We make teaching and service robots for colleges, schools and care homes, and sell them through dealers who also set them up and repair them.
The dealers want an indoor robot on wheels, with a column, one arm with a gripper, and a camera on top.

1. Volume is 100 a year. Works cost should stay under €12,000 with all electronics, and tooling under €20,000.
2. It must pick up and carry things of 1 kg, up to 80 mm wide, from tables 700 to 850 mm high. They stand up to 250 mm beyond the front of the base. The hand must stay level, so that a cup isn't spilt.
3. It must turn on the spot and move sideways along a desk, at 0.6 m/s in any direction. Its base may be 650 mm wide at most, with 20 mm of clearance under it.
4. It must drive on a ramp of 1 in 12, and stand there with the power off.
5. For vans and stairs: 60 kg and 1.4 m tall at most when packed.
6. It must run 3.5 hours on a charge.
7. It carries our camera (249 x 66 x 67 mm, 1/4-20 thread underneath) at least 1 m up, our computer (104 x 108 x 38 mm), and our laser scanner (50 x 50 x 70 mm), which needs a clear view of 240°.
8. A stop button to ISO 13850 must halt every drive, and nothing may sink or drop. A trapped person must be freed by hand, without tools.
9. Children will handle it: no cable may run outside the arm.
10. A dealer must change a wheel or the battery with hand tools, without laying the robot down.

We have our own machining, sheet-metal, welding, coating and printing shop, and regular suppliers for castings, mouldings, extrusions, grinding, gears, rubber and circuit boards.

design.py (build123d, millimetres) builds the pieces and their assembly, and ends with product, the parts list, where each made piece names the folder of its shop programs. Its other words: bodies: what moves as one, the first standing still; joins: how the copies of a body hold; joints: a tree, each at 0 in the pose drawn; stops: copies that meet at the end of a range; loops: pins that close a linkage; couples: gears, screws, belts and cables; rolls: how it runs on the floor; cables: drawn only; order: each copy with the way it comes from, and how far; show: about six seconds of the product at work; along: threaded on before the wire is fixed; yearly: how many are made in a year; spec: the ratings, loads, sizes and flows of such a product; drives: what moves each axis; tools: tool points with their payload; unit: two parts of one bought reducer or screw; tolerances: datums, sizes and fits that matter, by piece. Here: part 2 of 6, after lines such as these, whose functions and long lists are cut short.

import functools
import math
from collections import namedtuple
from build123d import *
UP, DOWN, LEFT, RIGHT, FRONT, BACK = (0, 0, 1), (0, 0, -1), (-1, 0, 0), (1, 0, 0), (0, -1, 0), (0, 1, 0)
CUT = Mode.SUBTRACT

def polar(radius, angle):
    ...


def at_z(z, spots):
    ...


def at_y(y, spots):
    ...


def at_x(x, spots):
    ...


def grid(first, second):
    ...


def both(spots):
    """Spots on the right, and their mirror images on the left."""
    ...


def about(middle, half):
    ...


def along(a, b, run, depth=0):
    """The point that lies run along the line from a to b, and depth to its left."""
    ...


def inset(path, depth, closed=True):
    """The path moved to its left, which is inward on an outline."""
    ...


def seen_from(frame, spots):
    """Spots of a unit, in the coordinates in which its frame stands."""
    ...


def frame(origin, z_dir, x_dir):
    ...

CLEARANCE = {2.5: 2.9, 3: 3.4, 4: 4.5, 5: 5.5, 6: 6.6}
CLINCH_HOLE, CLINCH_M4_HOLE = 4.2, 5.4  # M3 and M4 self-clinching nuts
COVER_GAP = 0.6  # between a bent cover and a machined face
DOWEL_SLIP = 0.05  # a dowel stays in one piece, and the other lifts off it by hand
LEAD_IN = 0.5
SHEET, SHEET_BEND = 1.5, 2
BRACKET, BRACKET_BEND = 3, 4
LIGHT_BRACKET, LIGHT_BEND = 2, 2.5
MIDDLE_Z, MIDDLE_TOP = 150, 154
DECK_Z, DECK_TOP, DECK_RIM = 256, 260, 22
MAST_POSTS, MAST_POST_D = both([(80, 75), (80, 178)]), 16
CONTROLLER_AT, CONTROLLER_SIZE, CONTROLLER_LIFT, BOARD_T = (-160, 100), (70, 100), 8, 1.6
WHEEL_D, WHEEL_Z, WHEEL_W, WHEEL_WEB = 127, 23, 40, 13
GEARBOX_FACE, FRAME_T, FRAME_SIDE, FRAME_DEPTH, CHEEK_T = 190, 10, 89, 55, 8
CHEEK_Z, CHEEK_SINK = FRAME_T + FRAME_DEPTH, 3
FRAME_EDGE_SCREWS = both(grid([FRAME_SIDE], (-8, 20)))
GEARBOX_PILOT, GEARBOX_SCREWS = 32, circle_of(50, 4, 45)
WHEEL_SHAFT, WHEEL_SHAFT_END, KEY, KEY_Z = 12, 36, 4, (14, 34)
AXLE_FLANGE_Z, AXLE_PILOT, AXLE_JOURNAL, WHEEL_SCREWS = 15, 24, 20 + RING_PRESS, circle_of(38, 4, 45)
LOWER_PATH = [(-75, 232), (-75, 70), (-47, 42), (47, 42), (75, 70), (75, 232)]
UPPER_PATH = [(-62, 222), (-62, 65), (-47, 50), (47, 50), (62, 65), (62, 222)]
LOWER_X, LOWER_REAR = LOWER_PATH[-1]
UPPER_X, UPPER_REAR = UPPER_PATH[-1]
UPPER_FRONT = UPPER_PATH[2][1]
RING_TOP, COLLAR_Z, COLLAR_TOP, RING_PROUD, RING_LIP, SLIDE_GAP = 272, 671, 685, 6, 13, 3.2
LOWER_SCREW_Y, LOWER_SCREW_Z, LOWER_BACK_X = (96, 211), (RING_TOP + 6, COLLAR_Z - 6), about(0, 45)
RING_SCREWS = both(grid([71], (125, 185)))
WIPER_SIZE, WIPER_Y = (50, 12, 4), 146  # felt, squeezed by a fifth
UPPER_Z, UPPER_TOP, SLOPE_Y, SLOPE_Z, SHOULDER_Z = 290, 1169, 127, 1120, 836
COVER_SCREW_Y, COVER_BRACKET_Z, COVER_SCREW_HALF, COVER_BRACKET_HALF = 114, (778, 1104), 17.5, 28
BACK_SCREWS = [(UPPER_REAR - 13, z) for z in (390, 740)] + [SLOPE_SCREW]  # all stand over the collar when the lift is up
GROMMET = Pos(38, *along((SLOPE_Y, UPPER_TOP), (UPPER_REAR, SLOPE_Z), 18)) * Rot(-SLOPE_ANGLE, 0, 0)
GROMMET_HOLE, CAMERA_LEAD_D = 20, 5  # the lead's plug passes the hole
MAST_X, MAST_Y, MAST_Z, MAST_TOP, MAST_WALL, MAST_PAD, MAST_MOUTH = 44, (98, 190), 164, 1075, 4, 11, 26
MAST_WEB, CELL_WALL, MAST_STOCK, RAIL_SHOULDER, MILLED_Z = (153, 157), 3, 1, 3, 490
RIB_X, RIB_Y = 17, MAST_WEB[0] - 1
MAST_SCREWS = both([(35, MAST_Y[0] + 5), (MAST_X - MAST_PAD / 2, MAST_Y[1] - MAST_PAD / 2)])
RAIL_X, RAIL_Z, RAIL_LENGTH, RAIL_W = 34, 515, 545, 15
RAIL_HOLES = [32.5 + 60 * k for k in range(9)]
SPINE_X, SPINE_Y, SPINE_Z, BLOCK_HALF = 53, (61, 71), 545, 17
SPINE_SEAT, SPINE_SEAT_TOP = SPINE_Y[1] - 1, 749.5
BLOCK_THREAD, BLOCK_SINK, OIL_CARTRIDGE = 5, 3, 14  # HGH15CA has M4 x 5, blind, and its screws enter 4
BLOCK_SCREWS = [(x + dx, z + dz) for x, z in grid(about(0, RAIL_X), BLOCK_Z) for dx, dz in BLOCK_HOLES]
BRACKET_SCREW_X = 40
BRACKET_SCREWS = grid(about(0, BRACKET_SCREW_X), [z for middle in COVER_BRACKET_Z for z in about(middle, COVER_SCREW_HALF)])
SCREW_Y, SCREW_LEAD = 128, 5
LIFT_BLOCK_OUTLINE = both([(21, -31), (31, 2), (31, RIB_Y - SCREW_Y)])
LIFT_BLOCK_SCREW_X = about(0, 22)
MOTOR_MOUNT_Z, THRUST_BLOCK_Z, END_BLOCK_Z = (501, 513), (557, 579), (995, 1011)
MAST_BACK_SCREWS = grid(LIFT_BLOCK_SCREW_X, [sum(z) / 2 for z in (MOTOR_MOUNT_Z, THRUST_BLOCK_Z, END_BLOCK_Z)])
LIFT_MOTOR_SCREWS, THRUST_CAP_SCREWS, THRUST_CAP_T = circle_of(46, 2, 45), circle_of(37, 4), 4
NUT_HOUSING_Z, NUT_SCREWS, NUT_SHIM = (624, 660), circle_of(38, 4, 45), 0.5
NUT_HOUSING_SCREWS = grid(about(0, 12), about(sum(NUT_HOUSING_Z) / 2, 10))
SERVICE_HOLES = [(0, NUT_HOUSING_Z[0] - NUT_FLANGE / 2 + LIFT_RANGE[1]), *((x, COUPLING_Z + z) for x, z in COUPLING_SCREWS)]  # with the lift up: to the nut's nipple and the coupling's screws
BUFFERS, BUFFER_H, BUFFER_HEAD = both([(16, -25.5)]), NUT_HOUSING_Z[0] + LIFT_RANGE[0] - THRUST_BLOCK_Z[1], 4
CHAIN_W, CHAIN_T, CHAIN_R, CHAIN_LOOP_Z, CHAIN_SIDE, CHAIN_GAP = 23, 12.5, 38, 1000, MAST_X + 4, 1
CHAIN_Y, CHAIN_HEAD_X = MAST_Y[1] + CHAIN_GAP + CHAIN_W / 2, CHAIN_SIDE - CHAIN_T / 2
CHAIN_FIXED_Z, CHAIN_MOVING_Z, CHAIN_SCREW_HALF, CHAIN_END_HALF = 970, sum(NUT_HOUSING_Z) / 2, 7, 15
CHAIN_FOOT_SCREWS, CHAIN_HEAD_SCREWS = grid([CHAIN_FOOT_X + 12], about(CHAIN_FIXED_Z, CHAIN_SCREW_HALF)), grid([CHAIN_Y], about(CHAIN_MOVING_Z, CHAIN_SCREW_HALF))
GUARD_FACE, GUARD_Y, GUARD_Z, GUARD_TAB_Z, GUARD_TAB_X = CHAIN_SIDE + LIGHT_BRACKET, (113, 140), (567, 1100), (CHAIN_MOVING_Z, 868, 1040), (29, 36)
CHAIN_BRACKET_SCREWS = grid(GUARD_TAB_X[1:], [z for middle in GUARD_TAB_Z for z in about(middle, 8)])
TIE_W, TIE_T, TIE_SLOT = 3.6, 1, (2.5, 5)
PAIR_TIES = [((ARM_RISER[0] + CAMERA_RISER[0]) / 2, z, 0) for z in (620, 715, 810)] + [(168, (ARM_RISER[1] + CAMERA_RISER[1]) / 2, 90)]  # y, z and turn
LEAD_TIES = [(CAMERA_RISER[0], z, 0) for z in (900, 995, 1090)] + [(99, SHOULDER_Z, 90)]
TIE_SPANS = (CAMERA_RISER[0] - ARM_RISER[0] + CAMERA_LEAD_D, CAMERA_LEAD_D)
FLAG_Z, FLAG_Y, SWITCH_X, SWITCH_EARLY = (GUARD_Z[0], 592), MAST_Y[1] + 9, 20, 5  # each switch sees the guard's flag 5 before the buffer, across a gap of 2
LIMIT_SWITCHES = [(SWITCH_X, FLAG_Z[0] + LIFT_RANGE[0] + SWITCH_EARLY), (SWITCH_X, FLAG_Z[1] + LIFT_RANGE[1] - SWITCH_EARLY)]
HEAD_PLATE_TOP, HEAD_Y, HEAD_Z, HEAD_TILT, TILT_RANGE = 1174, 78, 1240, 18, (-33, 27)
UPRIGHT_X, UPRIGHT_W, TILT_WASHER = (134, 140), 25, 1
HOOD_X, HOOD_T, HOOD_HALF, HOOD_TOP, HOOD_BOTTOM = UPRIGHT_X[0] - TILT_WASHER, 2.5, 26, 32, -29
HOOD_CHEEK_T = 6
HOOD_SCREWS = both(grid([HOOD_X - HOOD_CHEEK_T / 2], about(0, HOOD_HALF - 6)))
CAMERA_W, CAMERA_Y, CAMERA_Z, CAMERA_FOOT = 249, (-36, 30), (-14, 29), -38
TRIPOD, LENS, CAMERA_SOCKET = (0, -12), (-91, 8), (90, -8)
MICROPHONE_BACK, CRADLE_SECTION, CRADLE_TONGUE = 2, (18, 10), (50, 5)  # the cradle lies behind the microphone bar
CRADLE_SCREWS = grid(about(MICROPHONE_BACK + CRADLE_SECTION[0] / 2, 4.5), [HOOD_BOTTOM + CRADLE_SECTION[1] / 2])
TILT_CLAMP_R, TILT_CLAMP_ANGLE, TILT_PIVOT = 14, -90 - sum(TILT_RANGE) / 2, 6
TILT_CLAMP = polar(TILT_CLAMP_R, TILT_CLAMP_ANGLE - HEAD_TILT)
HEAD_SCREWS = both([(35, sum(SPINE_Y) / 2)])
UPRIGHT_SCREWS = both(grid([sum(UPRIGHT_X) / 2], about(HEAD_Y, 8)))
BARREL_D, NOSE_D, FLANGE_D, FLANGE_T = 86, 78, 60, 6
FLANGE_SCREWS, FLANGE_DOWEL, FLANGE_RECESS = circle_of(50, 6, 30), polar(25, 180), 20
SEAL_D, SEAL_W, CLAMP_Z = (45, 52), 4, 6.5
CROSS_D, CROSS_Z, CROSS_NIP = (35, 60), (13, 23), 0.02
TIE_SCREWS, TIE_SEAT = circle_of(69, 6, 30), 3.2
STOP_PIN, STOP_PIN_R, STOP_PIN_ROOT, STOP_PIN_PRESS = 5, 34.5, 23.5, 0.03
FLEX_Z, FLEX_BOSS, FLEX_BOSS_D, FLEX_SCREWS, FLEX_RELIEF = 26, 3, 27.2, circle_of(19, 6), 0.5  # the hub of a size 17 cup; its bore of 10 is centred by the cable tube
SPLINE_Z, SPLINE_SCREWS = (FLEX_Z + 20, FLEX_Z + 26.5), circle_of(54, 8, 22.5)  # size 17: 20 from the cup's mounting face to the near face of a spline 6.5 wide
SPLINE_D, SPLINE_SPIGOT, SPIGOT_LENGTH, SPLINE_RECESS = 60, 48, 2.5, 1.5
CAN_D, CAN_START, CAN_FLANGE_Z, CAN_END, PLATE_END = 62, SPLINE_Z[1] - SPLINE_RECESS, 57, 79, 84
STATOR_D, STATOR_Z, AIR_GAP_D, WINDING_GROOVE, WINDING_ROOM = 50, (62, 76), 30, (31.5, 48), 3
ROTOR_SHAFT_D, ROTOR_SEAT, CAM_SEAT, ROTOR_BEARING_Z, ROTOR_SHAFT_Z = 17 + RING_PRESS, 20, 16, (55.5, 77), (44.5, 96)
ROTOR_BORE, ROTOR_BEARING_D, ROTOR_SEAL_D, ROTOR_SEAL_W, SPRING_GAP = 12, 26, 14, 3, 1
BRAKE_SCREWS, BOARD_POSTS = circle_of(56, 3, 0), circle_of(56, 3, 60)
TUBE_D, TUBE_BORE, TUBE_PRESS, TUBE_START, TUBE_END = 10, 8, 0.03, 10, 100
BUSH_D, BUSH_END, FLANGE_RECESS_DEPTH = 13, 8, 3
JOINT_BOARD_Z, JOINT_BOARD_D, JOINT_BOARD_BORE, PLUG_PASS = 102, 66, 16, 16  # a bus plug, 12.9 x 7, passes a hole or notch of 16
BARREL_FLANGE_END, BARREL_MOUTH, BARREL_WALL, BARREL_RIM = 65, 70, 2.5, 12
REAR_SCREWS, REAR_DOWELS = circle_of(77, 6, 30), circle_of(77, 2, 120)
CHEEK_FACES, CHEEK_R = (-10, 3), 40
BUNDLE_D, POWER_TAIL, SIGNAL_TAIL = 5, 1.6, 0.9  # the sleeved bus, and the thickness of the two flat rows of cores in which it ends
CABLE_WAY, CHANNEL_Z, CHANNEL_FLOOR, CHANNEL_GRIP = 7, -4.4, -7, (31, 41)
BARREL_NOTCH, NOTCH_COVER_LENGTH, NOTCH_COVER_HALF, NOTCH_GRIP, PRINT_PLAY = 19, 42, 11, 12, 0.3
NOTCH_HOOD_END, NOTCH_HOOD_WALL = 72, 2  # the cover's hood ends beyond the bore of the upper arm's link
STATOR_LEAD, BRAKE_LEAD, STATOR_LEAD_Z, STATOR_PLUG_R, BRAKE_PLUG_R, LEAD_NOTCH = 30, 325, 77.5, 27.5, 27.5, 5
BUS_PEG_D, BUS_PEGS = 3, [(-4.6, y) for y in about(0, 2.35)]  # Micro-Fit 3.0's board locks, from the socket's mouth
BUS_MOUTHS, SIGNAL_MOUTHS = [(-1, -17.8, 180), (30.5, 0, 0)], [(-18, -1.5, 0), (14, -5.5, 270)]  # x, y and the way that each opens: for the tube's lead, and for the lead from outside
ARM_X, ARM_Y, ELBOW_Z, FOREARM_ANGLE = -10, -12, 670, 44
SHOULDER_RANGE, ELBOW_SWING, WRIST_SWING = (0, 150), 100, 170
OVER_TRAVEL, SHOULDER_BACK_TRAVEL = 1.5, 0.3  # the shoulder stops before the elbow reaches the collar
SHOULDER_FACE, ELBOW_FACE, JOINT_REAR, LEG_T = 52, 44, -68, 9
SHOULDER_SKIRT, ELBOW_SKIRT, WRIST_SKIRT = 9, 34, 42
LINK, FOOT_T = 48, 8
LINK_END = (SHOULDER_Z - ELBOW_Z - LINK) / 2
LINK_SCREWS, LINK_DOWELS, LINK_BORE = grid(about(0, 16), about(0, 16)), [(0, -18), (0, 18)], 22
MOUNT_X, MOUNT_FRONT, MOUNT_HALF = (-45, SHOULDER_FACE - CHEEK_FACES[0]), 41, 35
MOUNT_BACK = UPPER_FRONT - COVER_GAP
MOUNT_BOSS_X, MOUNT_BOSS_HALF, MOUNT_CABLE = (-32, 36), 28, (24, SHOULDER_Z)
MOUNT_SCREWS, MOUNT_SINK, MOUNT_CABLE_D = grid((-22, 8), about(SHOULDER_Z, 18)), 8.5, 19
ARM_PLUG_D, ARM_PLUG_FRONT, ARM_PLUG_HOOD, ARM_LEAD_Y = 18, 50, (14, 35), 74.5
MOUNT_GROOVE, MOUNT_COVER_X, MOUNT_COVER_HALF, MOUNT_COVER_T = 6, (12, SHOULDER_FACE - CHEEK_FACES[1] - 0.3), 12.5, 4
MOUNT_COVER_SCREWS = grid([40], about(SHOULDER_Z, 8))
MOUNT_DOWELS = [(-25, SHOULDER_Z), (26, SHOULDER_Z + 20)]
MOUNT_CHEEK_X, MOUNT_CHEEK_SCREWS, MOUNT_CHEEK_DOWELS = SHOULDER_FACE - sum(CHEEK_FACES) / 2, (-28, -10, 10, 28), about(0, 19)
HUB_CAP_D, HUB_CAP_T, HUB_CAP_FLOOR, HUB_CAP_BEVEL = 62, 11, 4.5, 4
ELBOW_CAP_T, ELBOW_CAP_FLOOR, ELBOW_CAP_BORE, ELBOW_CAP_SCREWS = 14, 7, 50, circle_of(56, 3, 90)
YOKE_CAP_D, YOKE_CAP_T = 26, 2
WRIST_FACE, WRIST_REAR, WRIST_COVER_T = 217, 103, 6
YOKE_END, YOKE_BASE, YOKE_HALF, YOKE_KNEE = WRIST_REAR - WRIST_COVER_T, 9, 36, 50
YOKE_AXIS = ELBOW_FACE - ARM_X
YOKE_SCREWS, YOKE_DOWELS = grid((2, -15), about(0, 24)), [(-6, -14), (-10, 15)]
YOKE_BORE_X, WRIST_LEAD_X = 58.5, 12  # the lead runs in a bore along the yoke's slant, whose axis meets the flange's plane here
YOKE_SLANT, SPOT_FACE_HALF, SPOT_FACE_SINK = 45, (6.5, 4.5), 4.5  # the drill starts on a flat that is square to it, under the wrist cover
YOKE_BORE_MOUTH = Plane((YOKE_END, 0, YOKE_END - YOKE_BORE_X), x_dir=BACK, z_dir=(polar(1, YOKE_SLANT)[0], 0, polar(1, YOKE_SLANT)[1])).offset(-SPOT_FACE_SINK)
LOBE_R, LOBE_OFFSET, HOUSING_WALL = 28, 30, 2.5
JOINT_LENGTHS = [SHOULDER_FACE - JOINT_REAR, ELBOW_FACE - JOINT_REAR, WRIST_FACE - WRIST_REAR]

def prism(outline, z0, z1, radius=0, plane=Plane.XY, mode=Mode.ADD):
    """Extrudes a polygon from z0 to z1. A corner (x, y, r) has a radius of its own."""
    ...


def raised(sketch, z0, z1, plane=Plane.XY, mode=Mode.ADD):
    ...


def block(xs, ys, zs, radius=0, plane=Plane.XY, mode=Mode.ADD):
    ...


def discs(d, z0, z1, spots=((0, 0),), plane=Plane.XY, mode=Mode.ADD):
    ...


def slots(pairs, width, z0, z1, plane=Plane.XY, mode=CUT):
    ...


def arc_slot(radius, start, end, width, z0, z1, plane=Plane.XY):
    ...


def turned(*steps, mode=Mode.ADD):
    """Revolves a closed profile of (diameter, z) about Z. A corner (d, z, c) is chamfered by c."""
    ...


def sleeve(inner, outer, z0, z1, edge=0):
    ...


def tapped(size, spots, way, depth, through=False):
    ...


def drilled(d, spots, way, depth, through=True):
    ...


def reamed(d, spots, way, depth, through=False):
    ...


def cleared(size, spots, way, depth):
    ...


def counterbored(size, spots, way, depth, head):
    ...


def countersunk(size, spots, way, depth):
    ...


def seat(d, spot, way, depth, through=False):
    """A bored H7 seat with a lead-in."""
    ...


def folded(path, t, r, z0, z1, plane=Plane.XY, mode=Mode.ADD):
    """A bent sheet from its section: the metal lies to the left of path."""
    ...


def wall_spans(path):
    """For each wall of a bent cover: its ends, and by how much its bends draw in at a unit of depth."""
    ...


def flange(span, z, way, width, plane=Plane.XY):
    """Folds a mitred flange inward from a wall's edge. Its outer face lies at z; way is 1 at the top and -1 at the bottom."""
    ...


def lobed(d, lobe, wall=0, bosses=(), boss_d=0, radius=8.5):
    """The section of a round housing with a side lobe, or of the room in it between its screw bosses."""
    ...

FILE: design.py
def make_gearbox_plate():
    half = FRAME_SIDE + FRAME_T / 2
    with BuildPart() as plate:
        prism(both([(half, -20), (half, 32)]), 0, FRAME_T, 2)
        prism(both([(32, -30.5), (52, -10), (52, 22), (42, 32)]), 0, FRAME_T)
        fillet([e for e in plate.edges().filter_by(Axis.Z) if abs(e.center().Y + 20) < 0.01 and abs(e.center().X) < 60], 8)
        seat(GEARBOX_PILOT, (0, 0, FRAME_T), UP, FRAME_T, True)
        counterbored(4, at_z(FRAME_T, GEARBOX_SCREWS), UP, FRAME_T, 4.5)
        cleared(5, at_z(FRAME_T, FRAME_EDGE_SCREWS), UP, FRAME_T)
    return plate.part


def make_wheel_cheek():
    """Centres itself on the axle's bearing, which slides in it; its screws have 0.75 of room all round and are tightened last."""
    half = FRAME_SIDE + 8
    with BuildPart() as plate:
        prism(both([(24, -24), (half, -16), (half, 28)]), 0, CHEEK_T, 2)
        for side in (1, -1):
            prism([(side * x, y) for x, y in ((30, -12), (72, -8), (72, 18), (30, 18))], 0, CHEEK_T, 7, mode=CUT)
        seat(32, (0, 0, 0), DOWN, CHEEK_T, True)
        counterbored(6, at_z(CHEEK_T, FRAME_EDGE_SCREWS), UP, CHEEK_T, CHEEK_SINK)
    return plate.part


def make_wheel_axle():
    start, end, step = FRAME_T + 1, CHEEK_Z + CHEEK_T, WHEEL_SHAFT_END + 1
    with BuildPart() as axle:
        turned((WHEEL_SHAFT, start, LEAD_IN), (22, start), (22, AXLE_FLANGE_Z), (48, AXLE_FLANGE_Z, LEAD_IN), (48, WHEEL_Z, LEAD_IN), (AXLE_PILOT - 0.04, WHEEL_Z),
               (AXLE_PILOT - 0.04, WHEEL_Z + WHEEL_WEB), (23, WHEEL_Z + WHEEL_WEB + 1), (23, CHEEK_Z), (AXLE_JOURNAL, CHEEK_Z), (AXLE_JOURNAL, end, LEAD_IN), (16, end), (16, step), (WHEEL_SHAFT, step))
        block((0, WHEEL_SHAFT / 2 + 1.8), about(0, KEY / 2), (start, step), mode=CUT)  # DIN 6885 keyway
        tapped(4, at_z(WHEEL_Z, WHEEL_SCREWS), UP, WHEEL_Z - AXLE_FLANGE_Z, True)
    return axle.part


# ================================================================ lift

def make_mast_foot():
    t = MAST_Z - MIDDLE_TOP
    with BuildPart() as plate:
        block(about(0, 92), (62, MAST_Y[1] + 4), (0, t), 10)
        block(about(0, 22), (85, 145), (0, t), 10, mode=CUT)
        cleared(6, at_z(0, MAST_POSTS), DOWN, t)
        countersunk(6, at_z(0, MAST_SCREWS), DOWN, t)
    return plate.part


def mast_section():
    """As extruded: a channel for the screw, with a pad and a shoulder for each rail and two ribs on its web, and behind it a closed cell that takes the twist."""
    (front, back), (web, cell), inner, shoulder = MAST_Y, MAST_WEB, MAST_X - MAST_WALL, RAIL_X + RAIL_W / 2 + MAST_STOCK / 2
    outline = both([(MAST_X, back), (MAST_X, front - RAIL_SHOULDER), (shoulder, front - RAIL_SHOULDER), (shoulder, front - MAST_STOCK), (MAST_MOUTH, front - MAST_STOCK), (MAST_MOUTH, front + MAST_PAD),
                    (inner, front + MAST_PAD), (inner, web), (MAST_MOUTH - 0.5, web), (MAST_MOUTH - 0.5, RIB_Y - MAST_STOCK), (RIB_X, RIB_Y - MAST_STOCK), (RIB_X, web)])
    return outline, both([(MAST_X - CELL_WALL, cell), (MAST_X - CELL_WALL, back - MAST_PAD), (MAST_X - MAST_PAD, back - MAST_PAD), (MAST_X - MAST_PAD, back - CELL_WALL)])


def make_mast():
    """Rail seats, their shoulders and the ribs are milled in one set-up, with the rails' holes."""
    (outline, cell), (front, back) = mast_section(), MAST_Y
    with BuildPart() as mast:
        prism(outline, MAST_Z, MAST_TOP)
        prism(cell, MAST_Z, MAST_TOP, mode=CUT)
        for half, y in ((RAIL_X + RAIL_W / 2, front), (MAST_MOUTH - 0.5, RIB_Y)):
            prism(both([(half, MILLED_Z, 8.5), (half, MAST_TOP + 10)]), -y, RAIL_SHOULDER - y, 0, Plane.XZ, CUT)
        tapped(6, at_z(MAST_Z, MAST_SCREWS), DOWN, 17)
        tapped(4, at_y(front, grid(about(0, RAIL_X), [RAIL_Z + z for z in RAIL_HOLES])), FRONT, MAST_PAD, True)
        drilled(12, at_y(back, MAST_BACK_SCREWS), BACK, CELL_WALL)
        cleared(5, at_y(MAST_WEB[1], MAST_BACK_SCREWS), BACK, MAST_WEB[1] - RIB_Y)
        drilled(9, at_y(back, SERVICE_HOLES), BACK, back - MAST_WEB[0])
        tapped(3, at_y(back, CHAIN_FOOT_SCREWS), BACK, CELL_WALL, True)
        tapped(3, at_y(back, [(x - dx, z) for x, z in LIMIT_SWITCHES for dx in (0, 12)]), BACK, CELL_WALL, True)
    return mast.part


def lift_block(height):
    """What the three blocks on the mast's ribs have in common."""
    prism(LIFT_BLOCK_OUTLINE, 0, height, 1)
    tapped(5, at_y(LIFT_BLOCK_OUTLINE[2][1], grid(LIFT_BLOCK_SCREW_X, [height / 2])), BACK, 12.5)


def make_lift_motor_mount():
    height = MOTOR_MOUNT_Z[1] - MOTOR_MOUNT_Z[0]
    with BuildPart() as mount:
        lift_block(height)
        seat(30, (0, 0, 0), DOWN, height, True)  # pilot of a 40 mm servo flange
        tapped(4, at_z(0, LIFT_MOTOR_SCREWS), DOWN, height, True)
    return mount.part


def make_thrust_block():
    height = THRUST_BLOCK_Z[1] - THRUST_BLOCK_Z[0]
    with BuildPart() as housing:
        lift_block(height)
        drilled(24, [(0, 0, height)], UP, height)
        seat(28, (0, 0, height), UP, 16)
        tapped(3, at_z(height, THRUST_CAP_SCREWS), UP, 7.5)
        tapped(4, at_z(height, BUFFERS), UP, 9.5)
    return housing.part


def make_thrust_cap():
    with BuildPart() as cap:
        turned((23, 0), (27.5, 0), (27.5, 0.3), (46, 0.3, 0.3), (46, THRUST_CAP_T, 0.3), (18, THRUST_CAP_T), (18, 1), (23, 1))
        countersunk(3, at_z(THRUST_CAP_T, THRUST_CAP_SCREWS), UP, THRUST_CAP_T)
    return cap.part


def make_screw_end_block():
    """The screw's floating end: the 6000 bearing's outer ring slides in its H7 seat, 1 either way, as the mast grows with heat."""
    height = END_BLOCK_Z[1] - END_BLOCK_Z[0]
    with BuildPart() as housing:
        lift_block(height)
        drilled(22, [(0, 0, 0)], DOWN, height)
        seat(26, (0, 0, 0), DOWN, 10)
        tapped(4, at_z(0, BUFFERS), DOWN, 9.5)
    return housing.part


def make_nut_housing():
    height, face = NUT_HOUSING_Z[1] - NUT_HOUSING_Z[0], SPINE_SEAT + NUT_SHIM - SCREW_Y
    with BuildPart() as housing:
        prism(both([(24, face, 1), (24, 19.5, 4)]), 0, height)
        seat(28, (0, 0, 0), DOWN, height, True)  # SFU1605 nut
        tapped(5, at_z(0, NUT_SCREWS), DOWN, 11.5)
        tapped(5, at_y(face, [(x, z - NUT_HOUSING_Z[0]) for x, z in NUT_HOUSING_SCREWS]), FRONT, 13)
    return housing.part


def make_nut_shim():
    """Chosen from 0.1 to 1 thick, so that the nut runs free next to the thrust block whatever the mast's depth."""
    with BuildPart() as shim:
        block(about(0, 23), about(0, 18), (0, NUT_SHIM), 2)
        discs(CLEARANCE[5], 0, NUT_SHIM, [(x, z - sum(NUT_HOUSING_Z) / 2) for x, z in NUT_HOUSING_SCREWS], mode=CUT)
    return shim.part


def make_spine():
    front, back = SPINE_Y
    with BuildPart() as spine:
        block(about(0, SPINE_X), SPINE_Y, (SPINE_Z, UPPER_TOP))
        block(about(0, 28), (890, 1135), (-back, -front), 12, Plane.XZ, CUT)
        block((-RAIL_X - BLOCK_HALF, SPINE_X + 10), (SPINE_Z - 10, SPINE_SEAT_TOP), (-back, -SPINE_SEAT), 8.5, Plane.XZ, CUT)  # the blocks' seat, with a shoulder for the left pair
        block((GUARD_TAB_X[0] - 2, SPINE_X), about(CHAIN_MOVING_Z, CHAIN_END_HALF + 2), (-back, -SPINE_SEAT), 0, Plane.XZ)  # a pad for the guard's lowest tab
        counterbored(4, at_y(front, BLOCK_SCREWS), FRONT, back - front, BLOCK_SINK)
        counterbored(4, at_y(front, BRACKET_SCREWS + CHAIN_BRACKET_SCREWS), FRONT, back - front, 4.2)
        counterbored(5, at_y(front, NUT_HOUSING_SCREWS), FRONT, back - front, 5.2)
        tapped(6, at_y(front, MOUNT_SCREWS), FRONT, back - front, True)
        reamed(4, at_y(front, MOUNT_DOWELS), FRONT, back - front, True)
        drilled(ARM_PLUG_D, at_y(front, [MOUNT_CABLE]), FRONT, back - front)
        tapped(4, at_z(UPPER_TOP, HEAD_SCREWS), UP, 9.5)
    return spine.part


def make_cover_bracket():
    side, heights = UPPER_X - SHEET, about(0, COVER_SCREW_HALF)
    with BuildPart() as bracket:
        folded([(31, SPINE_Y[1]), (side, SPINE_Y[1]), (side, COVER_SCREW_Y + 8)], BRACKET, BRACKET_BEND, *about(0, COVER_BRACKET_HALF))
        discs(CLINCH_M4_HOLE, *about(-SPINE_Y[1], BRACKET), grid([BRACKET_SCREW_X], heights), Plane.XZ, CUT)
        tapped(3, at_x(side, grid([COVER_SCREW_Y], heights)), RIGHT, BRACKET, True)
    return bracket.part


def tie_places(ties):
    """On the guard's face, with x across the leads."""
    return [frame((GUARD_FACE, y, z), RIGHT, BACK) * Rot(0, 0, turn) for y, z, turn in ties]


def make_chain_bracket():
    """Carries the chain's moving end, the two leads, and the flag for the limit switches."""
    (front, back), (foot, top), (low, high), neck = GUARD_Y, GUARD_Z, about(CHAIN_MOVING_Z, CHAIN_END_HALF), MAST_Y[1] + 2
    shelf = (LEAD_TIES[-1][0] - 7, SHOULDER_Z - 10)
    outline = [(front, foot), (neck, foot, 0), (neck, low), (CHAIN_Y + 8, low), (CHAIN_Y + 8, high), (back, high), (back, top), (front, top),
               (front, GUARD_TAB_Z[1], 0), (shelf[0], GUARD_TAB_Z[1], 0), shelf, (front, shelf[1])]
    with BuildPart() as bracket:
        prism(outline, CHAIN_SIDE, GUARD_FACE, 3, Plane.YZ)
        for z in GUARD_TAB_Z:
            folded([(GUARD_TAB_X[0], SPINE_Y[1]), (GUARD_FACE, SPINE_Y[1]), (GUARD_FACE, back)], LIGHT_BRACKET, LIGHT_BEND, *about(z, CHAIN_END_HALF))
        folded([(GUARD_FACE, neck - 5), (GUARD_FACE, FLAG_Y + LIGHT_BRACKET), (SWITCH_X - 2, FLAG_Y + LIGHT_BRACKET)], LIGHT_BRACKET, LIGHT_BEND, *FLAG_Z)
        block((back + 4, neck - 12), (FLAG_Z[1] + 8, high - 16), (CHAIN_SIDE, GUARD_FACE), 6, Plane.YZ, CUT)
        for ties, span in zip((PAIR_TIES, LEAD_TIES), TIE_SPANS):
            for tie in tie_places(ties):
                for side in about(0, (span + TIE_T) / 2):
                    block(about(side, TIE_SLOT[0] / 2), about(0, TIE_SLOT[1] / 2), (-LIGHT_BRACKET, 0), 1, Plane(tie), CUT)
        discs(CLINCH_M4_HOLE, *about(-SPINE_Y[1], LIGHT_BRACKET), CHAIN_BRACKET_SCREWS, Plane.XZ, CUT)
        discs(CLEARANCE[3], CHAIN_SIDE, GUARD_FACE, CHAIN_HEAD_SCREWS, Plane.YZ, CUT)
    return bracket.part


# ================================================================ column covers

def column_ring(t):
    """A black ring of thickness t under z = 0, with a lip that stands up inside the lower cover."""
    lip = [(x, y + COVER_GAP * (y < SLOPE_Y)) for x, y in inset(LOWER_PATH, SHEET)]
    prism(inset(LOWER_PATH, -RING_PROUD), -t, 0, 2)
    prism(lip, 0, RING_LIP, 2.5)
    prism(inset(UPPER_PATH, -SLIDE_GAP), -t, RING_LIP, 5.5, mode=CUT)
    z = LOWER_SCREW_Z[0] - RING_TOP
    for x, way in ((lip[-1][0], RIGHT), (lip[0][0], LEFT)):
        tapped(3, at_x(x, grid(LOWER_SCREW_Y, [z])), way, LOWER_X - SHEET - UPPER_X - SLIDE_GAP, True)
    tapped(3, at_y(lip[0][1], grid(LOWER_BACK_X, [z])), BACK, LOWER_REAR - SHEET - UPPER_REAR - SLIDE_GAP, True)


def make_foot_ring():
    t = RING_TOP - DECK_TOP
    with BuildPart() as ring:
        column_ring(t)
        tapped(4, at_z(-t, RING_SCREWS), DOWN, 9.2)
    return ring.part


def make_collar():
    with BuildPart() as ring:
        column_ring(COLLAR_TOP - COLLAR_Z)
    return ring.part


def make_wiper_strip():
    with BuildPart() as strip:
        block(about(0, WIPER_SIZE[0] / 2), about(0, WIPER_SIZE[1] / 2), (0, WIPER_SIZE[2]), 1)
    return strip.part


def make_lower_cover():
    with BuildPart() as cover:
        folded(LOWER_PATH, SHEET, SHEET_BEND, RING_TOP + COVER_GAP, COLLAR_Z - COVER_GAP)
        discs(CLEARANCE[3], *about(0, LOWER_X + 1), grid(LOWER_SCREW_Y, LOWER_SCREW_Z), Plane.YZ, CUT)
    return cover.part


def make_lower_back_panel():
    x, bend = LOWER_X - SHEET - COVER_GAP, SHEET + SHEET_BEND + 1
    with BuildPart() as panel:
        folded([(x, LOWER_REAR - 14), (x, LOWER_REAR), (-x, LOWER_REAR), (-x, LOWER_REAR - 14)], SHEET, SHEET_BEND, RING_TOP + RING_LIP + 1, COLLAR_Z - RING_LIP - 1)
        block(about(0, x - bend), (LOWER_REAR - SHEET, LOWER_REAR), (RING_TOP + COVER_GAP, COLLAR_Z - COVER_GAP))
        discs(CLEARANCE[3], *about(-LOWER_REAR, 2), grid(LOWER_BACK_X, LOWER_SCREW_Z), Plane.XZ, CUT)
    return panel.part


def make_upper_cover():
    top = UPPER_TOP - COVER_GAP
    with BuildPart() as cover:
        folded(UPPER_PATH, SHEET, SHEET_BEND, UPPER_Z, top)
        prism([(SLOPE_Y, UPPER_TOP), (UPPER_REAR, SLOPE_Z), (UPPER_REAR, UPPER_TOP)], *about(0, UPPER_X + 1), 0, Plane.YZ, CUT)
        block((MOUNT_BOSS_X[0] - 1, MOUNT_BOSS_X[1] + 1), about(SHOULDER_Z, MOUNT_BOSS_HALF + 1), about(-UPPER_FRONT, 2), 4, Plane.XZ, CUT)
        discs(CLEARANCE[3], *about(0, UPPER_X + 1), [(COVER_SCREW_Y, z) for _, z in BRACKET_SCREWS[:4]] + BACK_SCREWS, Plane.YZ, CUT)
    return cover.part


def make_upper_back_panel():
    x, bend = UPPER_X - SHEET, SHEET + SHEET_BEND
    path = [(UPPER_REAR, UPPER_Z), (UPPER_REAR, SLOPE_Z), along((SLOPE_Y, UPPER_TOP), (UPPER_REAR, SLOPE_Z), 1)]
    with BuildPart() as panel:
        folded(path, SHEET, SHEET_BEND, *about(0, x - bend), Plane.YZ)
        for span, width in zip(wall_spans(path), (21, 30)):
            for way in (1, -1):
                flange(span, way * x, way, width, Plane.YZ)
        discs(CLINCH_HOLE, *about(0, UPPER_X), BACK_SCREWS, Plane.YZ, CUT)
        discs(GROMMET_HOLE, -2, 1, plane=Plane(GROMMET), mode=CUT)
    return panel.part


# ================================================================ head

def make_head_plate():
    t, bar = HEAD_PLATE_TOP - UPPER_TOP, about(HEAD_Y, UPRIGHT_W / 2)
    with BuildPart() as plate:
        prism(both([UPPER_PATH[3], (UPPER_X + 0.5, bar[0]), (UPRIGHT_X[1], bar[0]), (UPRIGHT_X[1], bar[1]), (UPPER_X, bar[1]), (UPPER_X, SLOPE_Y)]), 0, t, 2)
        cleared(3, at_z(t, UPRIGHT_SCREWS), UP, t)
        countersunk(4, at_z(t, HEAD_SCREWS), UP, t)
    return plate.part


def make_head_upright():
    foot, t = HEAD_PLATE_TOP - HEAD_Z, UPRIGHT_X[1] - UPRIGHT_X[0]
    with BuildPart() as upright:
        block(about(0, UPRIGHT_W / 2), (foot, 0), about(0, t / 2), 0, Plane.YZ)
        discs(UPRIGHT_W, *about(0, t / 2), plane=Plane.YZ)
        arc_slot(TILT_CLAMP_R, *(TILT_CLAMP_ANGLE + end for end in TILT_RANGE), 4.1, *about(0, t / 2), Plane.YZ)
        reamed(TILT_PIVOT, [(t / 2, 0, 0)], RIGHT, t, True)
        tapped(3, at_z(foot, [(0, y - HEAD_Y) for _, y in UPRIGHT_SCREWS[:2]]), DOWN, 8)
    return upright.part


def make_camera_hood():
    with BuildPart() as hood:
        block(about(0, HOOD_X + 1.5), about(0, HOOD_HALF), (HOOD_TOP - HOOD_T, HOOD_TOP), 1)
        discs(CLEARANCE[3], HOOD_TOP - HOOD_T, HOOD_TOP, HOOD_SCREWS, mode=CUT)
    return hood.part


def make_camera_cradle():
    """A beam from cheek to cheek. The camera stands on its tongue, and lies against its front face from end to end, so that it can't turn about its screw."""
    (depth, height), (width, t), end = CRADLE_SECTION, CRADLE_TONGUE, HOOD_X - HOOD_CHEEK_T
    ys = (MICROPHONE_BACK, MICROPHONE_BACK + depth)
    with BuildPart() as cradle:
        block(about(0, end), ys, (HOOD_BOTTOM, HOOD_BOTTOM + height))
        block(about(0, width / 2), ys, (CAMERA_FOOT, HOOD_BOTTOM))
        prism(both([(width / 2, TRIPOD[1] - 10, 3), (width / 2, ys[1])]), CAMERA_FOOT - t, CAMERA_FOOT)
        countersunk(6, at_z(CAMERA_FOOT - t, [TRIPOD]), DOWN, t)  # 1/4-20 tripod screw
        for x, way in ((end, RIGHT), (-end, LEFT)):
            tapped(3, at_x(x, CRADLE_SCREWS), way, 7.5)
    return cradle.part


def make_hood_cheek():
    top, half = HOOD_TOP - HOOD_T, HOOD_CHEEK_T / 2
    with BuildPart() as cheek:
        prism(both([(HOOD_HALF, HOOD_BOTTOM, 3), (HOOD_HALF, top)]), -half, half, 0, Plane.YZ)
        tapped(5, [(half, 0, 0)], RIGHT, HOOD_CHEEK_T, True)
        tapped(4, at_x(half, [TILT_CLAMP]), RIGHT, HOOD_CHEEK_T, True)
        tapped(3, at_z(top, [(0, y) for _, y in HOOD_SCREWS[:2]]), UP, 6.5)
        for x, way in ((half, RIGHT), (-half, LEFT)):  # sunk from both faces, so that it fits either side
            countersunk(3, at_x(x, CRADLE_SCREWS), way, HOOD_CHEEK_T)
    return cheek.part


# ================================================================ joint cartridge

def make_output_flange():
    """Its back is faced to the bearing's measured width less the nip, so that the flexspline's screws clamp through solid metal."""
    back, floor = CROSS_Z[1] - CROSS_NIP, FLANGE_RECESS_DEPTH
    with BuildPart() as part:
        turned((FLANGE_RECESS, 0, LEAD_IN), (FLANGE_D - 0.03, 0, LEAD_IN), (FLANGE_D - 0.03, FLANGE_T, 0.3), (SEAL_D[0], FLANGE_T), (SEAL_D[0], CROSS_Z[0] - 0.5, LEAD_IN), (42, CROSS_Z[0] - 0.5),
               (42, CROSS_Z[0]), (CROSS_D[0], CROSS_Z[0]), (CROSS_D[0], back, LEAD_IN), (TUBE_D - TUBE_PRESS, back, 0.3), (TUBE_D - TUBE_PRESS, TUBE_START),
               (TUBE_BORE + 1, TUBE_START), (TUBE_BORE + 1, BUSH_END), (BUSH_D, BUSH_END), (BUSH_D, floor, LEAD_IN), (FLANGE_RECESS, floor))
        tapped(4, at_z(0, FLANGE_SCREWS), DOWN, FLANGE_T, True)
        reamed(3, at_z(0, [FLANGE_DOWEL]), DOWN, 4)
        tapped(5, at_z(back, FLEX_SCREWS), UP, 11.5)
    return part.part


def make_clamp_ring():
    seat_z = CROSS_Z[0] - 1
    with BuildPart() as ring:
        turned((SEAL_D[1], CLAMP_Z, LEAD_IN), (NOSE_D, CLAMP_Z, 0.8), (NOSE_D, seat_z, 0.3), (CROSS_D[1] - 0.05, seat_z), (CROSS_D[1] - 0.05, CROSS_Z[0], 0.3), (50, CROSS_Z[0]),
               (50, CLAMP_Z + SEAL_W), (SEAL_D[1], CLAMP_Z + SEAL_W))
        counterbored(3, at_z(CLAMP_Z, TIE_SCREWS), DOWN, seat_z - CLAMP_Z, TIE_SEAT)
        reamed(STOP_PIN - STOP_PIN_PRESS, [(STOP_PIN_R, 0, CLAMP_Z)], DOWN, seat_z - CLAMP_Z, True)
    return ring.part

def make_gear_housing():
    start, end, pilot = CROSS_Z[0] - 0.8, CAN_START, SPLINE_D + 0.02
    with BuildPart() as housing:
        turned((CROSS_D[1], start, LEAD_IN), (NOSE_D, start, 0.3), (NOSE_D, end, LEAD_IN), (pilot, end, LEAD_IN), (pilot, CROSS_Z[1] + 4), (54, CROSS_Z[1] + 4), (54, CROSS_Z[1]), (CROSS_D[1], CROSS_Z[1]))
        cleared(3, at_z(start, TIE_SCREWS), DOWN, end - start)
        reamed(STOP_PIN, [(STOP_PIN_R, 0, start)], DOWN, 12)
    return housing.part


def make_inner_ring():
    """Clamps the output bearing and backs only the flexspline's boss: the diaphragm stays free."""
    front, rim = CROSS_Z[1], FLEX_Z - FLEX_RELIEF
    with BuildPart() as ring:
        turned((TUBE_D + 0.2, front), (42, front, 0.3), (42, rim, 0.3), (FLEX_BOSS_D, rim), (FLEX_BOSS_D, FLEX_Z), (TUBE_D + 0.2, FLEX_Z))
        cleared(5, at_z(FLEX_Z, FLEX_SCREWS), UP, FLEX_Z - front)
    return ring.part


def lead_notch(inner, z0, z1):
    """The stator's lead lies within the can's diameter, so that it passes the barrel's flange."""
    slots([(polar(inner + LEAD_NOTCH / 2, STATOR_LEAD), polar(CAN_D / 2 + LEAD_NOTCH, STATOR_LEAD))], LEAD_NOTCH, z0, z1)


def winding_groove(z0, z1):
    """Takes the stator's end winding, with 0.5 of air."""
    with BuildSketch() as section:
        Circle(WINDING_GROOVE[1] / 2)
        Circle(WINDING_GROOVE[0] / 2, mode=CUT)
    raised(section.sketch, z0, z1, mode=CUT)


def make_motor_can():
    """The front bearing slides in its H7 seat, which is masked from the anodising, and a wave spring presses it toward the rear one. The circular spline's rim centres can and gear housing."""
    floor, bearing, pilot = SPLINE_Z[1], ROTOR_BEARING_Z[0], SPLINE_D + 0.02
    with BuildPart() as can:
        turned((pilot, CAN_START, 0.3), (NOSE_D, CAN_START, 0.3), (NOSE_D, CAN_FLANGE_Z, LEAD_IN), (CAN_D, CAN_FLANGE_Z), (CAN_D, CAN_END, LEAD_IN), (STATOR_D, CAN_END, LEAD_IN), (STATOR_D, STATOR_Z[0]),
               (WINDING_GROOVE[1], STATOR_Z[0]), (WINDING_GROOVE[1], bearing + 5), (ROTOR_BEARING_D, bearing + 5, LEAD_IN), (ROTOR_BEARING_D, bearing - SPRING_GAP), (21.5, bearing - SPRING_GAP), (21.5, floor + 1),
               (45, floor + 1), (45, floor), (pilot, floor))
        winding_groove(STATOR_Z[0] - WINDING_ROOM, STATOR_Z[0])
        cleared(3, at_z(CAN_START, TIE_SCREWS), DOWN, CAN_FLANGE_Z - CAN_START)
        tapped(3, at_z(floor, SPLINE_SCREWS), DOWN, 6.5)
        tapped(3, at_z(CAN_END, BRAKE_SCREWS), UP, 6)
        lead_notch(STATOR_D / 2 - LEAD_NOTCH, STATOR_Z[1], CAN_END)
    return can.part


def make_bearing_plate():
    """The rear bearing locates the rotor: it slides in against the shoulder, and retaining compound holds it there."""
    start, bore = ROTOR_BEARING_Z[1], ROTOR_BEARING_D + 0.02
    with BuildPart() as plate:
        turned((bore, start, LEAD_IN), (STATOR_D - 0.03, start, LEAD_IN), (STATOR_D - 0.03, CAN_END), (CAN_D, CAN_END, 0.3), (CAN_D, PLATE_END, 0.3), (23, PLATE_END), (23, start + 5), (bore, start + 5))
        cleared(3, at_z(PLATE_END, BRAKE_SCREWS), UP, PLATE_END - CAN_END)
        tapped(3, at_z(PLATE_END, BOARD_POSTS), UP, PLATE_END - CAN_END, True)
        winding_groove(start, STATOR_Z[1] + WINDING_ROOM)
        lead_notch(STATOR_D / 2 - LEAD_NOTCH, start, CAN_END)
        lead_notch(STATOR_D / 2 + 0.5, CAN_END, PLATE_END)
    return plate.part


def make_rotor_shaft():
    (start, end), collar, rear = ROTOR_SHAFT_Z, ROTOR_BEARING_Z[0] + 5, ROTOR_BEARING_Z[1]
    with BuildPart() as shaft:
        turned((ROTOR_BORE, start), (CAM_SEAT, start, LEAD_IN), (CAM_SEAT, SPLINE_Z[1]), (ROTOR_SHAFT_D, SPLINE_Z[1], 0.3), (ROTOR_SHAFT_D, collar), (ROTOR_SEAT, collar), (ROTOR_SEAT, collar + 0.5), (23, collar + 0.5),
               (23, STATOR_Z[0]), (ROTOR_SEAT, STATOR_Z[0]), (ROTOR_SEAT, rear, 0.3), (ROTOR_SHAFT_D, rear), (ROTOR_SHAFT_D, end, LEAD_IN),
               (ROTOR_SEAL_D, end, 0.3), (ROTOR_SEAL_D, end - ROTOR_SEAL_W), (ROTOR_BORE, end - ROTOR_SEAL_W))
    return shaft.part


def make_cable_tube():
    """Ground to h6: it is pressed into the output flange, centres the flexspline, and the rotor's seal runs on it."""
    with BuildPart() as tube:
        sleeve(TUBE_BORE, TUBE_D, TUBE_START, TUBE_END, 0.3)
    return tube.part


def make_joint_board():
    with BuildPart() as board:
        sleeve(JOINT_BOARD_BORE, JOINT_BOARD_D, 0, BOARD_T)
        discs(LEAD_NOTCH, 0, BOARD_T, [polar(JOINT_BOARD_D / 2, BRAKE_LEAD)], mode=CUT)
        discs(3.2, 0, BOARD_T, BOARD_POSTS, mode=CUT)
        discs(BUS_PEG_D, 0, BOARD_T, [spot[:2] for x, y, angle in BUS_MOUTHS for spot in seen_from(Pos(x, y) * Rot(0, 0, angle), at_z(0, BUS_PEGS))], mode=CUT)
    return board.part


# ================================================================ arm

def barrel(front, length):
    """The tube that carries a cartridge at its front and is screwed to the upper arm at its rear."""
    with BuildPart() as part:
        turned((NOSE_D + 0.1, front, LEAD_IN), (BARREL_D, front, 1.5), (BARREL_D, length, LEAD_IN), (BARREL_MOUTH, length, LEAD_IN), (BARREL_MOUTH, length - BARREL_RIM), (BARREL_D - 2 * BARREL_WALL, length - BARREL_RIM),
               (BARREL_D - 2 * BARREL_WALL, BARREL_FLANGE_END), (CAN_D + 0.3, BARREL_FLANGE_END), (CAN_D + 0.3, CAN_FLANGE_Z, LEAD_IN), (NOSE_D + 0.1, CAN_FLANGE_Z))
        tapped(3, at_z(CAN_FLANGE_Z, TIE_SCREWS), DOWN, BARREL_FLANGE_END - CAN_FLANGE_Z, True)
        tapped(3, at_z(length, REAR_SCREWS), UP, 7.5)
        reamed(3, at_z(length, REAR_DOWELS), UP, 6)
        block((BARREL_MOUTH / 2 - 2, BARREL_D), about(0, PLUG_PASS / 2), (length - BARREL_NOTCH, length), mode=CUT)  # the outer plug lies in this notch
    return part.part


def make_shoulder_barrel():
    return barrel(SHOULDER_SKIRT, JOINT_LENGTHS[0])


def make_elbow_barrel():
    return barrel(ELBOW_SKIRT, JOINT_LENGTHS[1])


def make_notch_cover():
    """Shuts a barrel's notch and grips the lead's sleeve against the barrel. Its keys lie in the notch, and the bracket's foot holds it down.
    Beyond the grip, a hood that is open toward the foot hides the lead on its way into the link's bore."""
    r, top, wall, half = BARREL_D / 2, LINK_END - FOOT_T - PRINT_PLAY, 1.2, NOTCH_COVER_HALF
    side = lambda gap, start: [(r - 4, -PRINT_PLAY - gap), (top - gap - 6.5, -PRINT_PLAY - gap), (top - gap, -PRINT_PLAY - gap - 6.5), (top - gap, start), (r - 4, start)]
    with BuildPart() as cover:
        prism(side(0, -NOTCH_HOOD_END), *about(0, half), 0, Plane.XZ)
        block((r - 4, top + 1), about(0, half - NOTCH_HOOD_WALL), (NOTCH_HOOD_WALL - NOTCH_HOOD_END, -NOTCH_COVER_LENGTH), mode=CUT)
        discs(BARREL_D, -NOTCH_HOOD_END, 0, mode=CUT)
        block((r - 2.5, r + 1), about(0, PLUG_PASS / 2 - PRINT_PLAY), (PRINT_PLAY - BARREL_NOTCH, -PRINT_PLAY))
        prism(side(wall, NOTCH_GRIP - NOTCH_COVER_LENGTH), *about(0, PLUG_PASS / 2 - PRINT_PLAY - wall + 0.1), 0, Plane.XZ, CUT)
        slots([((r - 4, 0), (r + BUNDLE_D / 2, 0))], BUNDLE_D, -NOTCH_COVER_LENGTH, NOTCH_GRIP - NOTCH_COVER_LENGTH)
    return cover.part


def cheek_outline(reach, half):
    """A round end about the joint's axis that tapers to half at reach."""
    tangent = math.degrees(math.atan2(half, reach) + math.acos(CHEEK_R / math.hypot(reach, half)))
    with BuildSketch() as section:
        with BuildLine():
            Polyline(polar(CHEEK_R, -tangent), (reach, -half), (reach, half), polar(CHEEK_R, tangent))
            ThreePointArc(polar(CHEEK_R, tangent), (-CHEEK_R, 0), polar(CHEEK_R, -tangent))
        make_face()
    return section.sketch


def flange_seat(stop_from, stop_to, reach):
    """What a cheek needs to take an output flange: its recess and dowel, a channel for the lead, and the stop pin's groove."""
    inner = CHEEK_FACES[1]
    seat(FLANGE_D, (0, 0, inner), UP, inner)
    slots([((-3, 0), (reach, 0))], CABLE_WAY, CHANNEL_FLOOR, LINK)
    arc_slot(STOP_PIN_R, stop_from, stop_to, STOP_PIN + 0.8, -1.5, inner)
    reamed(3, at_z(0, [FLANGE_DOWEL]), UP, 5)


def make_shoulder_cheek():
    reach = MOUNT_FRONT - ARM_Y
    with BuildPart() as cheek:
        raised(cheek_outline(reach, MOUNT_HALF), *CHEEK_FACES)
        flange_seat(90 + SHOULDER_RANGE[0] - SHOULDER_BACK_TRAVEL, 90 + SHOULDER_RANGE[1] + OVER_TRAVEL, reach)
        cleared(4, at_z(0, FLANGE_SCREWS), UP, -CHEEK_FACES[0])
        tapped(5, at_x(reach, grid(MOUNT_CHEEK_SCREWS, [sum(CHEEK_FACES) / 2])), RIGHT, 10)
        reamed(4, at_x(reach, grid(MOUNT_CHEEK_DOWELS, [sum(CHEEK_FACES) / 2])), RIGHT, 6)
    return cheek.part


def make_shoulder_plate():
    with BuildPart() as plate:
        block(MOUNT_X, about(SHOULDER_Z, MOUNT_HALF), (-MOUNT_BACK, -MOUNT_FRONT), 1, Plane.XZ)
        block(MOUNT_BOSS_X, about(SHOULDER_Z, MOUNT_BOSS_HALF), (-SPINE_Y[0], -MOUNT_BACK), 4, Plane.XZ)
        counterbored(6, at_y(MOUNT_FRONT, MOUNT_SCREWS), FRONT, SPINE_Y[0] - MOUNT_FRONT, MOUNT_SINK)
        counterbored(5, at_y(MOUNT_BACK, [(MOUNT_CHEEK_X, SHOULDER_Z + z) for z in MOUNT_CHEEK_SCREWS]), BACK, MOUNT_BACK - MOUNT_FRONT, 5.2)
        reamed(4 + DOWEL_SLIP, at_y(SPINE_Y[0], MOUNT_DOWELS), BACK, 7)
        reamed(4 + DOWEL_SLIP, at_y(MOUNT_BACK, [(MOUNT_CHEEK_X, SHOULDER_Z + z) for z in MOUNT_CHEEK_DOWELS]), BACK, MOUNT_BACK - MOUNT_FRONT, True)
        drilled(MOUNT_CABLE_D, at_y(MOUNT_FRONT, [MOUNT_CABLE]), FRONT, SPINE_Y[0] - MOUNT_FRONT)
        slots([(MOUNT_CABLE, (SHOULDER_FACE - CHANNEL_Z, SHOULDER_Z))], CABLE_WAY, -MOUNT_FRONT - MOUNT_GROOVE, -MOUNT_FRONT, Plane.XZ)  # the lead's way to the cheek
        tapped(3, at_y(MOUNT_FRONT, MOUNT_COVER_SCREWS), FRONT, MOUNT_BACK - MOUNT_FRONT, True)
    return plate.part


def make_mount_cover():
    """Keeps the lead in the shoulder plate's groove, out of the turning barrel's reach."""
    end = MOUNT_COVER_X[1]
    with BuildPart() as cover:
        block(MOUNT_COVER_X, about(SHOULDER_Z, MOUNT_COVER_HALF), (-MOUNT_FRONT, MOUNT_COVER_T - MOUNT_FRONT), 1, Plane.XZ)
        slots([((end - 3, SHOULDER_Z), (end + 3, SHOULDER_Z))], CABLE_WAY, -MOUNT_FRONT, 2.5 - MOUNT_FRONT, Plane.XZ)
        countersunk(3, at_y(MOUNT_FRONT - MOUNT_COVER_T, MOUNT_COVER_SCREWS), FRONT, MOUNT_COVER_T)
    return cover.part


def make_hub_cap():
    with BuildPart() as cap:
        turned((0, 0), (HUB_CAP_D, 0, 0.3), (HUB_CAP_D, HUB_CAP_T, HUB_CAP_BEVEL), (0, HUB_CAP_T))
        slots([(spot, along((0, 0), spot, HUB_CAP_D)) for spot in FLANGE_SCREWS], 8.4, HUB_CAP_FLOOR, HUB_CAP_T)
        cleared(4, at_z(HUB_CAP_FLOOR, FLANGE_SCREWS), UP, HUB_CAP_FLOOR)
    return cap.part


def make_elbow_cap():
    """Covers the way to the elbow board's plugs."""
    spigot, hollow = ELBOW_CAP_BORE - 0.05, ELBOW_CAP_BORE - 8
    with BuildPart() as cap:
        turned((0, -2), (spigot, -2, LEAD_IN), (spigot, 0), (HUB_CAP_D, 0, 0.3), (HUB_CAP_D, ELBOW_CAP_T, 1), (0, ELBOW_CAP_T))
        discs(hollow, -2, ELBOW_CAP_T - 2, mode=CUT)
        slots([(spot, along((0, 0), spot, HUB_CAP_D)) for spot in ELBOW_CAP_SCREWS], 7, ELBOW_CAP_FLOOR, ELBOW_CAP_T)
        cleared(3, at_z(ELBOW_CAP_FLOOR, ELBOW_CAP_SCREWS), UP, ELBOW_CAP_FLOOR)
    return cap.part


def make_yoke_cap():
    with BuildPart() as cap:
        sleeve(0, YOKE_CAP_D + 0.06, 0, YOKE_CAP_T, 0.3)
    return cap.part


def arm_bracket(corner, inside, capped=False):
    """An L from the rear of a barrel to the link: z outward from the barrel's rear face, x toward the link."""
    r, top, link = BARREL_D / 2, LINK_END - FOOT_T, JOINT_REAR - ARM_X
    end = link - LINK / 2
    with BuildPart() as bracket:
        outer = [(LINK_END, LEG_T, corner)] if not inside else [(LINK_END - corner, LEG_T, 2), (LINK_END, LEG_T - corner, 2)]
        inner = [(top, 0, 6.5)] if not inside else [(top, -inside, 6.5), (top - inside, 0, 6.5)]
        prism([(0, LEG_T), *outer, (LINK_END, end), (top, end), *inner, (0, 0)], -r, r, 0, Plane.XZ)
        discs(BARREL_D, 0, LEG_T)
        for side in (1, -1):
            prism([(side * r, -12), (side * LINK / 2, link + LINK / 2 - 6, 7), (side * LINK / 2, end - 1), (side * (r + 1), end - 1), (side * (r + 1), -12)], top - 1, LINK_END + 1, 0, Plane.YZ, CUT)
        counterbored(3, at_z(LEG_T, REAR_SCREWS), UP, LEG_T, 3.2)
        reamed(3 + DOWEL_SLIP, at_z(LEG_T, REAR_DOWELS), UP, LEG_T, True)
        cleared(5, at_x(LINK_END, [(y, link + z) for z, y in LINK_SCREWS]), RIGHT, FOOT_T)
        reamed(4 + DOWEL_SLIP, at_x(LINK_END, [(y, link + z) for z, y in LINK_DOWELS]), RIGHT, FOOT_T, True)
        drilled(LINK_BORE, [(LINK_END, 0, link)], RIGHT, FOOT_T)
        if capped:
            seat(ELBOW_CAP_BORE, (0, 0, LEG_T), UP, LEG_T, True)
            tapped(3, at_z(LEG_T, ELBOW_CAP_SCREWS), UP, 6)
    return bracket.part


def make_shoulder_bracket():
    return arm_bracket(14, 5)


def make_elbow_bracket():
    return arm_bracket(2, 0, True)


def make_upper_arm_link():
    with BuildPart() as link:
        block(about(0, LINK / 2), about(0, LINK / 2), about(0, LINK / 2), 2)
        drilled(LINK_BORE, [(0, 0, LINK / 2)], UP, LINK)
        for z, way in ((LINK / 2, UP), (-LINK / 2, DOWN)):
            tapped(5, at_z(z, LINK_SCREWS), way, 10)
            reamed(4, at_z(z, LINK_DOWELS), way, 6)
    return link.part


def make_elbow_yoke():
    (outer, inner), base, toe = CHEEK_FACES, YOKE_END - YOKE_BASE, YOKE_AXIS + 22
    with BuildPart() as yoke:
        prism([(YOKE_KNEE, outer), (YOKE_KNEE + 6, outer, 4), (YOKE_END, outer + YOKE_END - YOKE_KNEE - 6, 2), (YOKE_END, toe), (base, toe), (base, inner + base - YOKE_KNEE - 4, 9),
               (YOKE_KNEE + 4, inner, 9), (YOKE_KNEE, inner)], *about(0, YOKE_HALF), 0, Plane.XZ)
        raised(cheek_outline(YOKE_KNEE, YOKE_HALF), outer, inner)
        flange_seat(*about(180, ELBOW_SWING + OVER_TRAVEL), YOKE_BORE_X - 6)
        drilled(FLANGE_RECESS, [(0, 0, outer)], DOWN, -outer)  # the lead is guided into its channel through here
        seat(YOKE_CAP_D, (0, 0, outer), DOWN, YOKE_CAP_T)
        counterbored(4, at_z(outer, FLANGE_SCREWS), DOWN, -outer, 3.5)
        on_base = lambda spots: [(YOKE_END, y, YOKE_AXIS - x) for x, y in spots]
        cleared(5, on_base(YOKE_SCREWS), RIGHT, YOKE_BASE)
        reamed(4 + DOWEL_SLIP, on_base(YOKE_DOWELS), RIGHT, YOKE_BASE, True)
        (across, uphill), mouth = SPOT_FACE_HALF, tuple(YOKE_BORE_MOUTH.origin)
        block(about(0, across), (-3 * uphill, uphill), (0, 3 * SPOT_FACE_SINK), 4.2, YOKE_BORE_MOUTH, CUT)
        drilled(CABLE_WAY, [mouth], YOKE_BORE_MOUTH.z_dir, math.dist(mouth, (YOKE_BORE_X - CABLE_WAY / 2, 0, -CABLE_WAY / 2)), False)
    return yoke.part


WRIST_BOSSES = [*REAR_SCREWS[1:5], *[(LOBE_OFFSET + x, y) for x, y in (polar(LOBE_R - 4.5, 50), polar(LOBE_R - 4.5, -50))]]


def wrist_room(play=0):
    return lobed(BARREL_D, (LOBE_OFFSET, 0), HOUSING_WALL + play, WRIST_BOSSES, 8 + 2 * play, 6.5 - play)


def make_wrist_housing():
    length = JOINT_LENGTHS[2]
    with BuildPart() as housing:
        raised(lobed(BARREL_D, (LOBE_OFFSET, 0)), WRIST_SKIRT, length)
        raised(wrist_room(), BARREL_FLANGE_END, length, mode=CUT)
        discs(CAN_D + 0.3, WRIST_SKIRT, BARREL_FLANGE_END, mode=CUT)
        seat(NOSE_D + 0.1, (0, 0, WRIST_SKIRT), DOWN, CAN_FLANGE_Z - WRIST_SKIRT)
        tapped(3, at_z(CAN_FLANGE_Z, TIE_SCREWS), DOWN, BARREL_FLANGE_END - CAN_FLANGE_Z, True)
        tapped(3, at_z(length, WRIST_BOSSES), UP, 8.5)
    return housing.part


def make_wrist_cover():
    spigot = 1.5
    with BuildPart() as cover:
        raised(lobed(BARREL_D, (LOBE_OFFSET, 0)), 0, WRIST_COVER_T)
        raised(wrist_room(0.15), -spigot, 0)
        on_face = lambda spots: [(x, -y, WRIST_COVER_T) for x, y in spots]
        counterbored(3, at_z(WRIST_COVER_T, WRIST_BOSSES), UP, WRIST_COVER_T + spigot, 3.2)
        tapped(5, on_face(YOKE_SCREWS), UP, WRIST_COVER_T + spigot, True)
        reamed(4, on_face(YOKE_DOWELS), UP, 5)
        drilled(PLUG_PASS, on_face([(WRIST_LEAD_X, 0)]), UP, WRIST_COVER_T + spigot)  # passes the plugs; the yoke covers it
    return cover.part
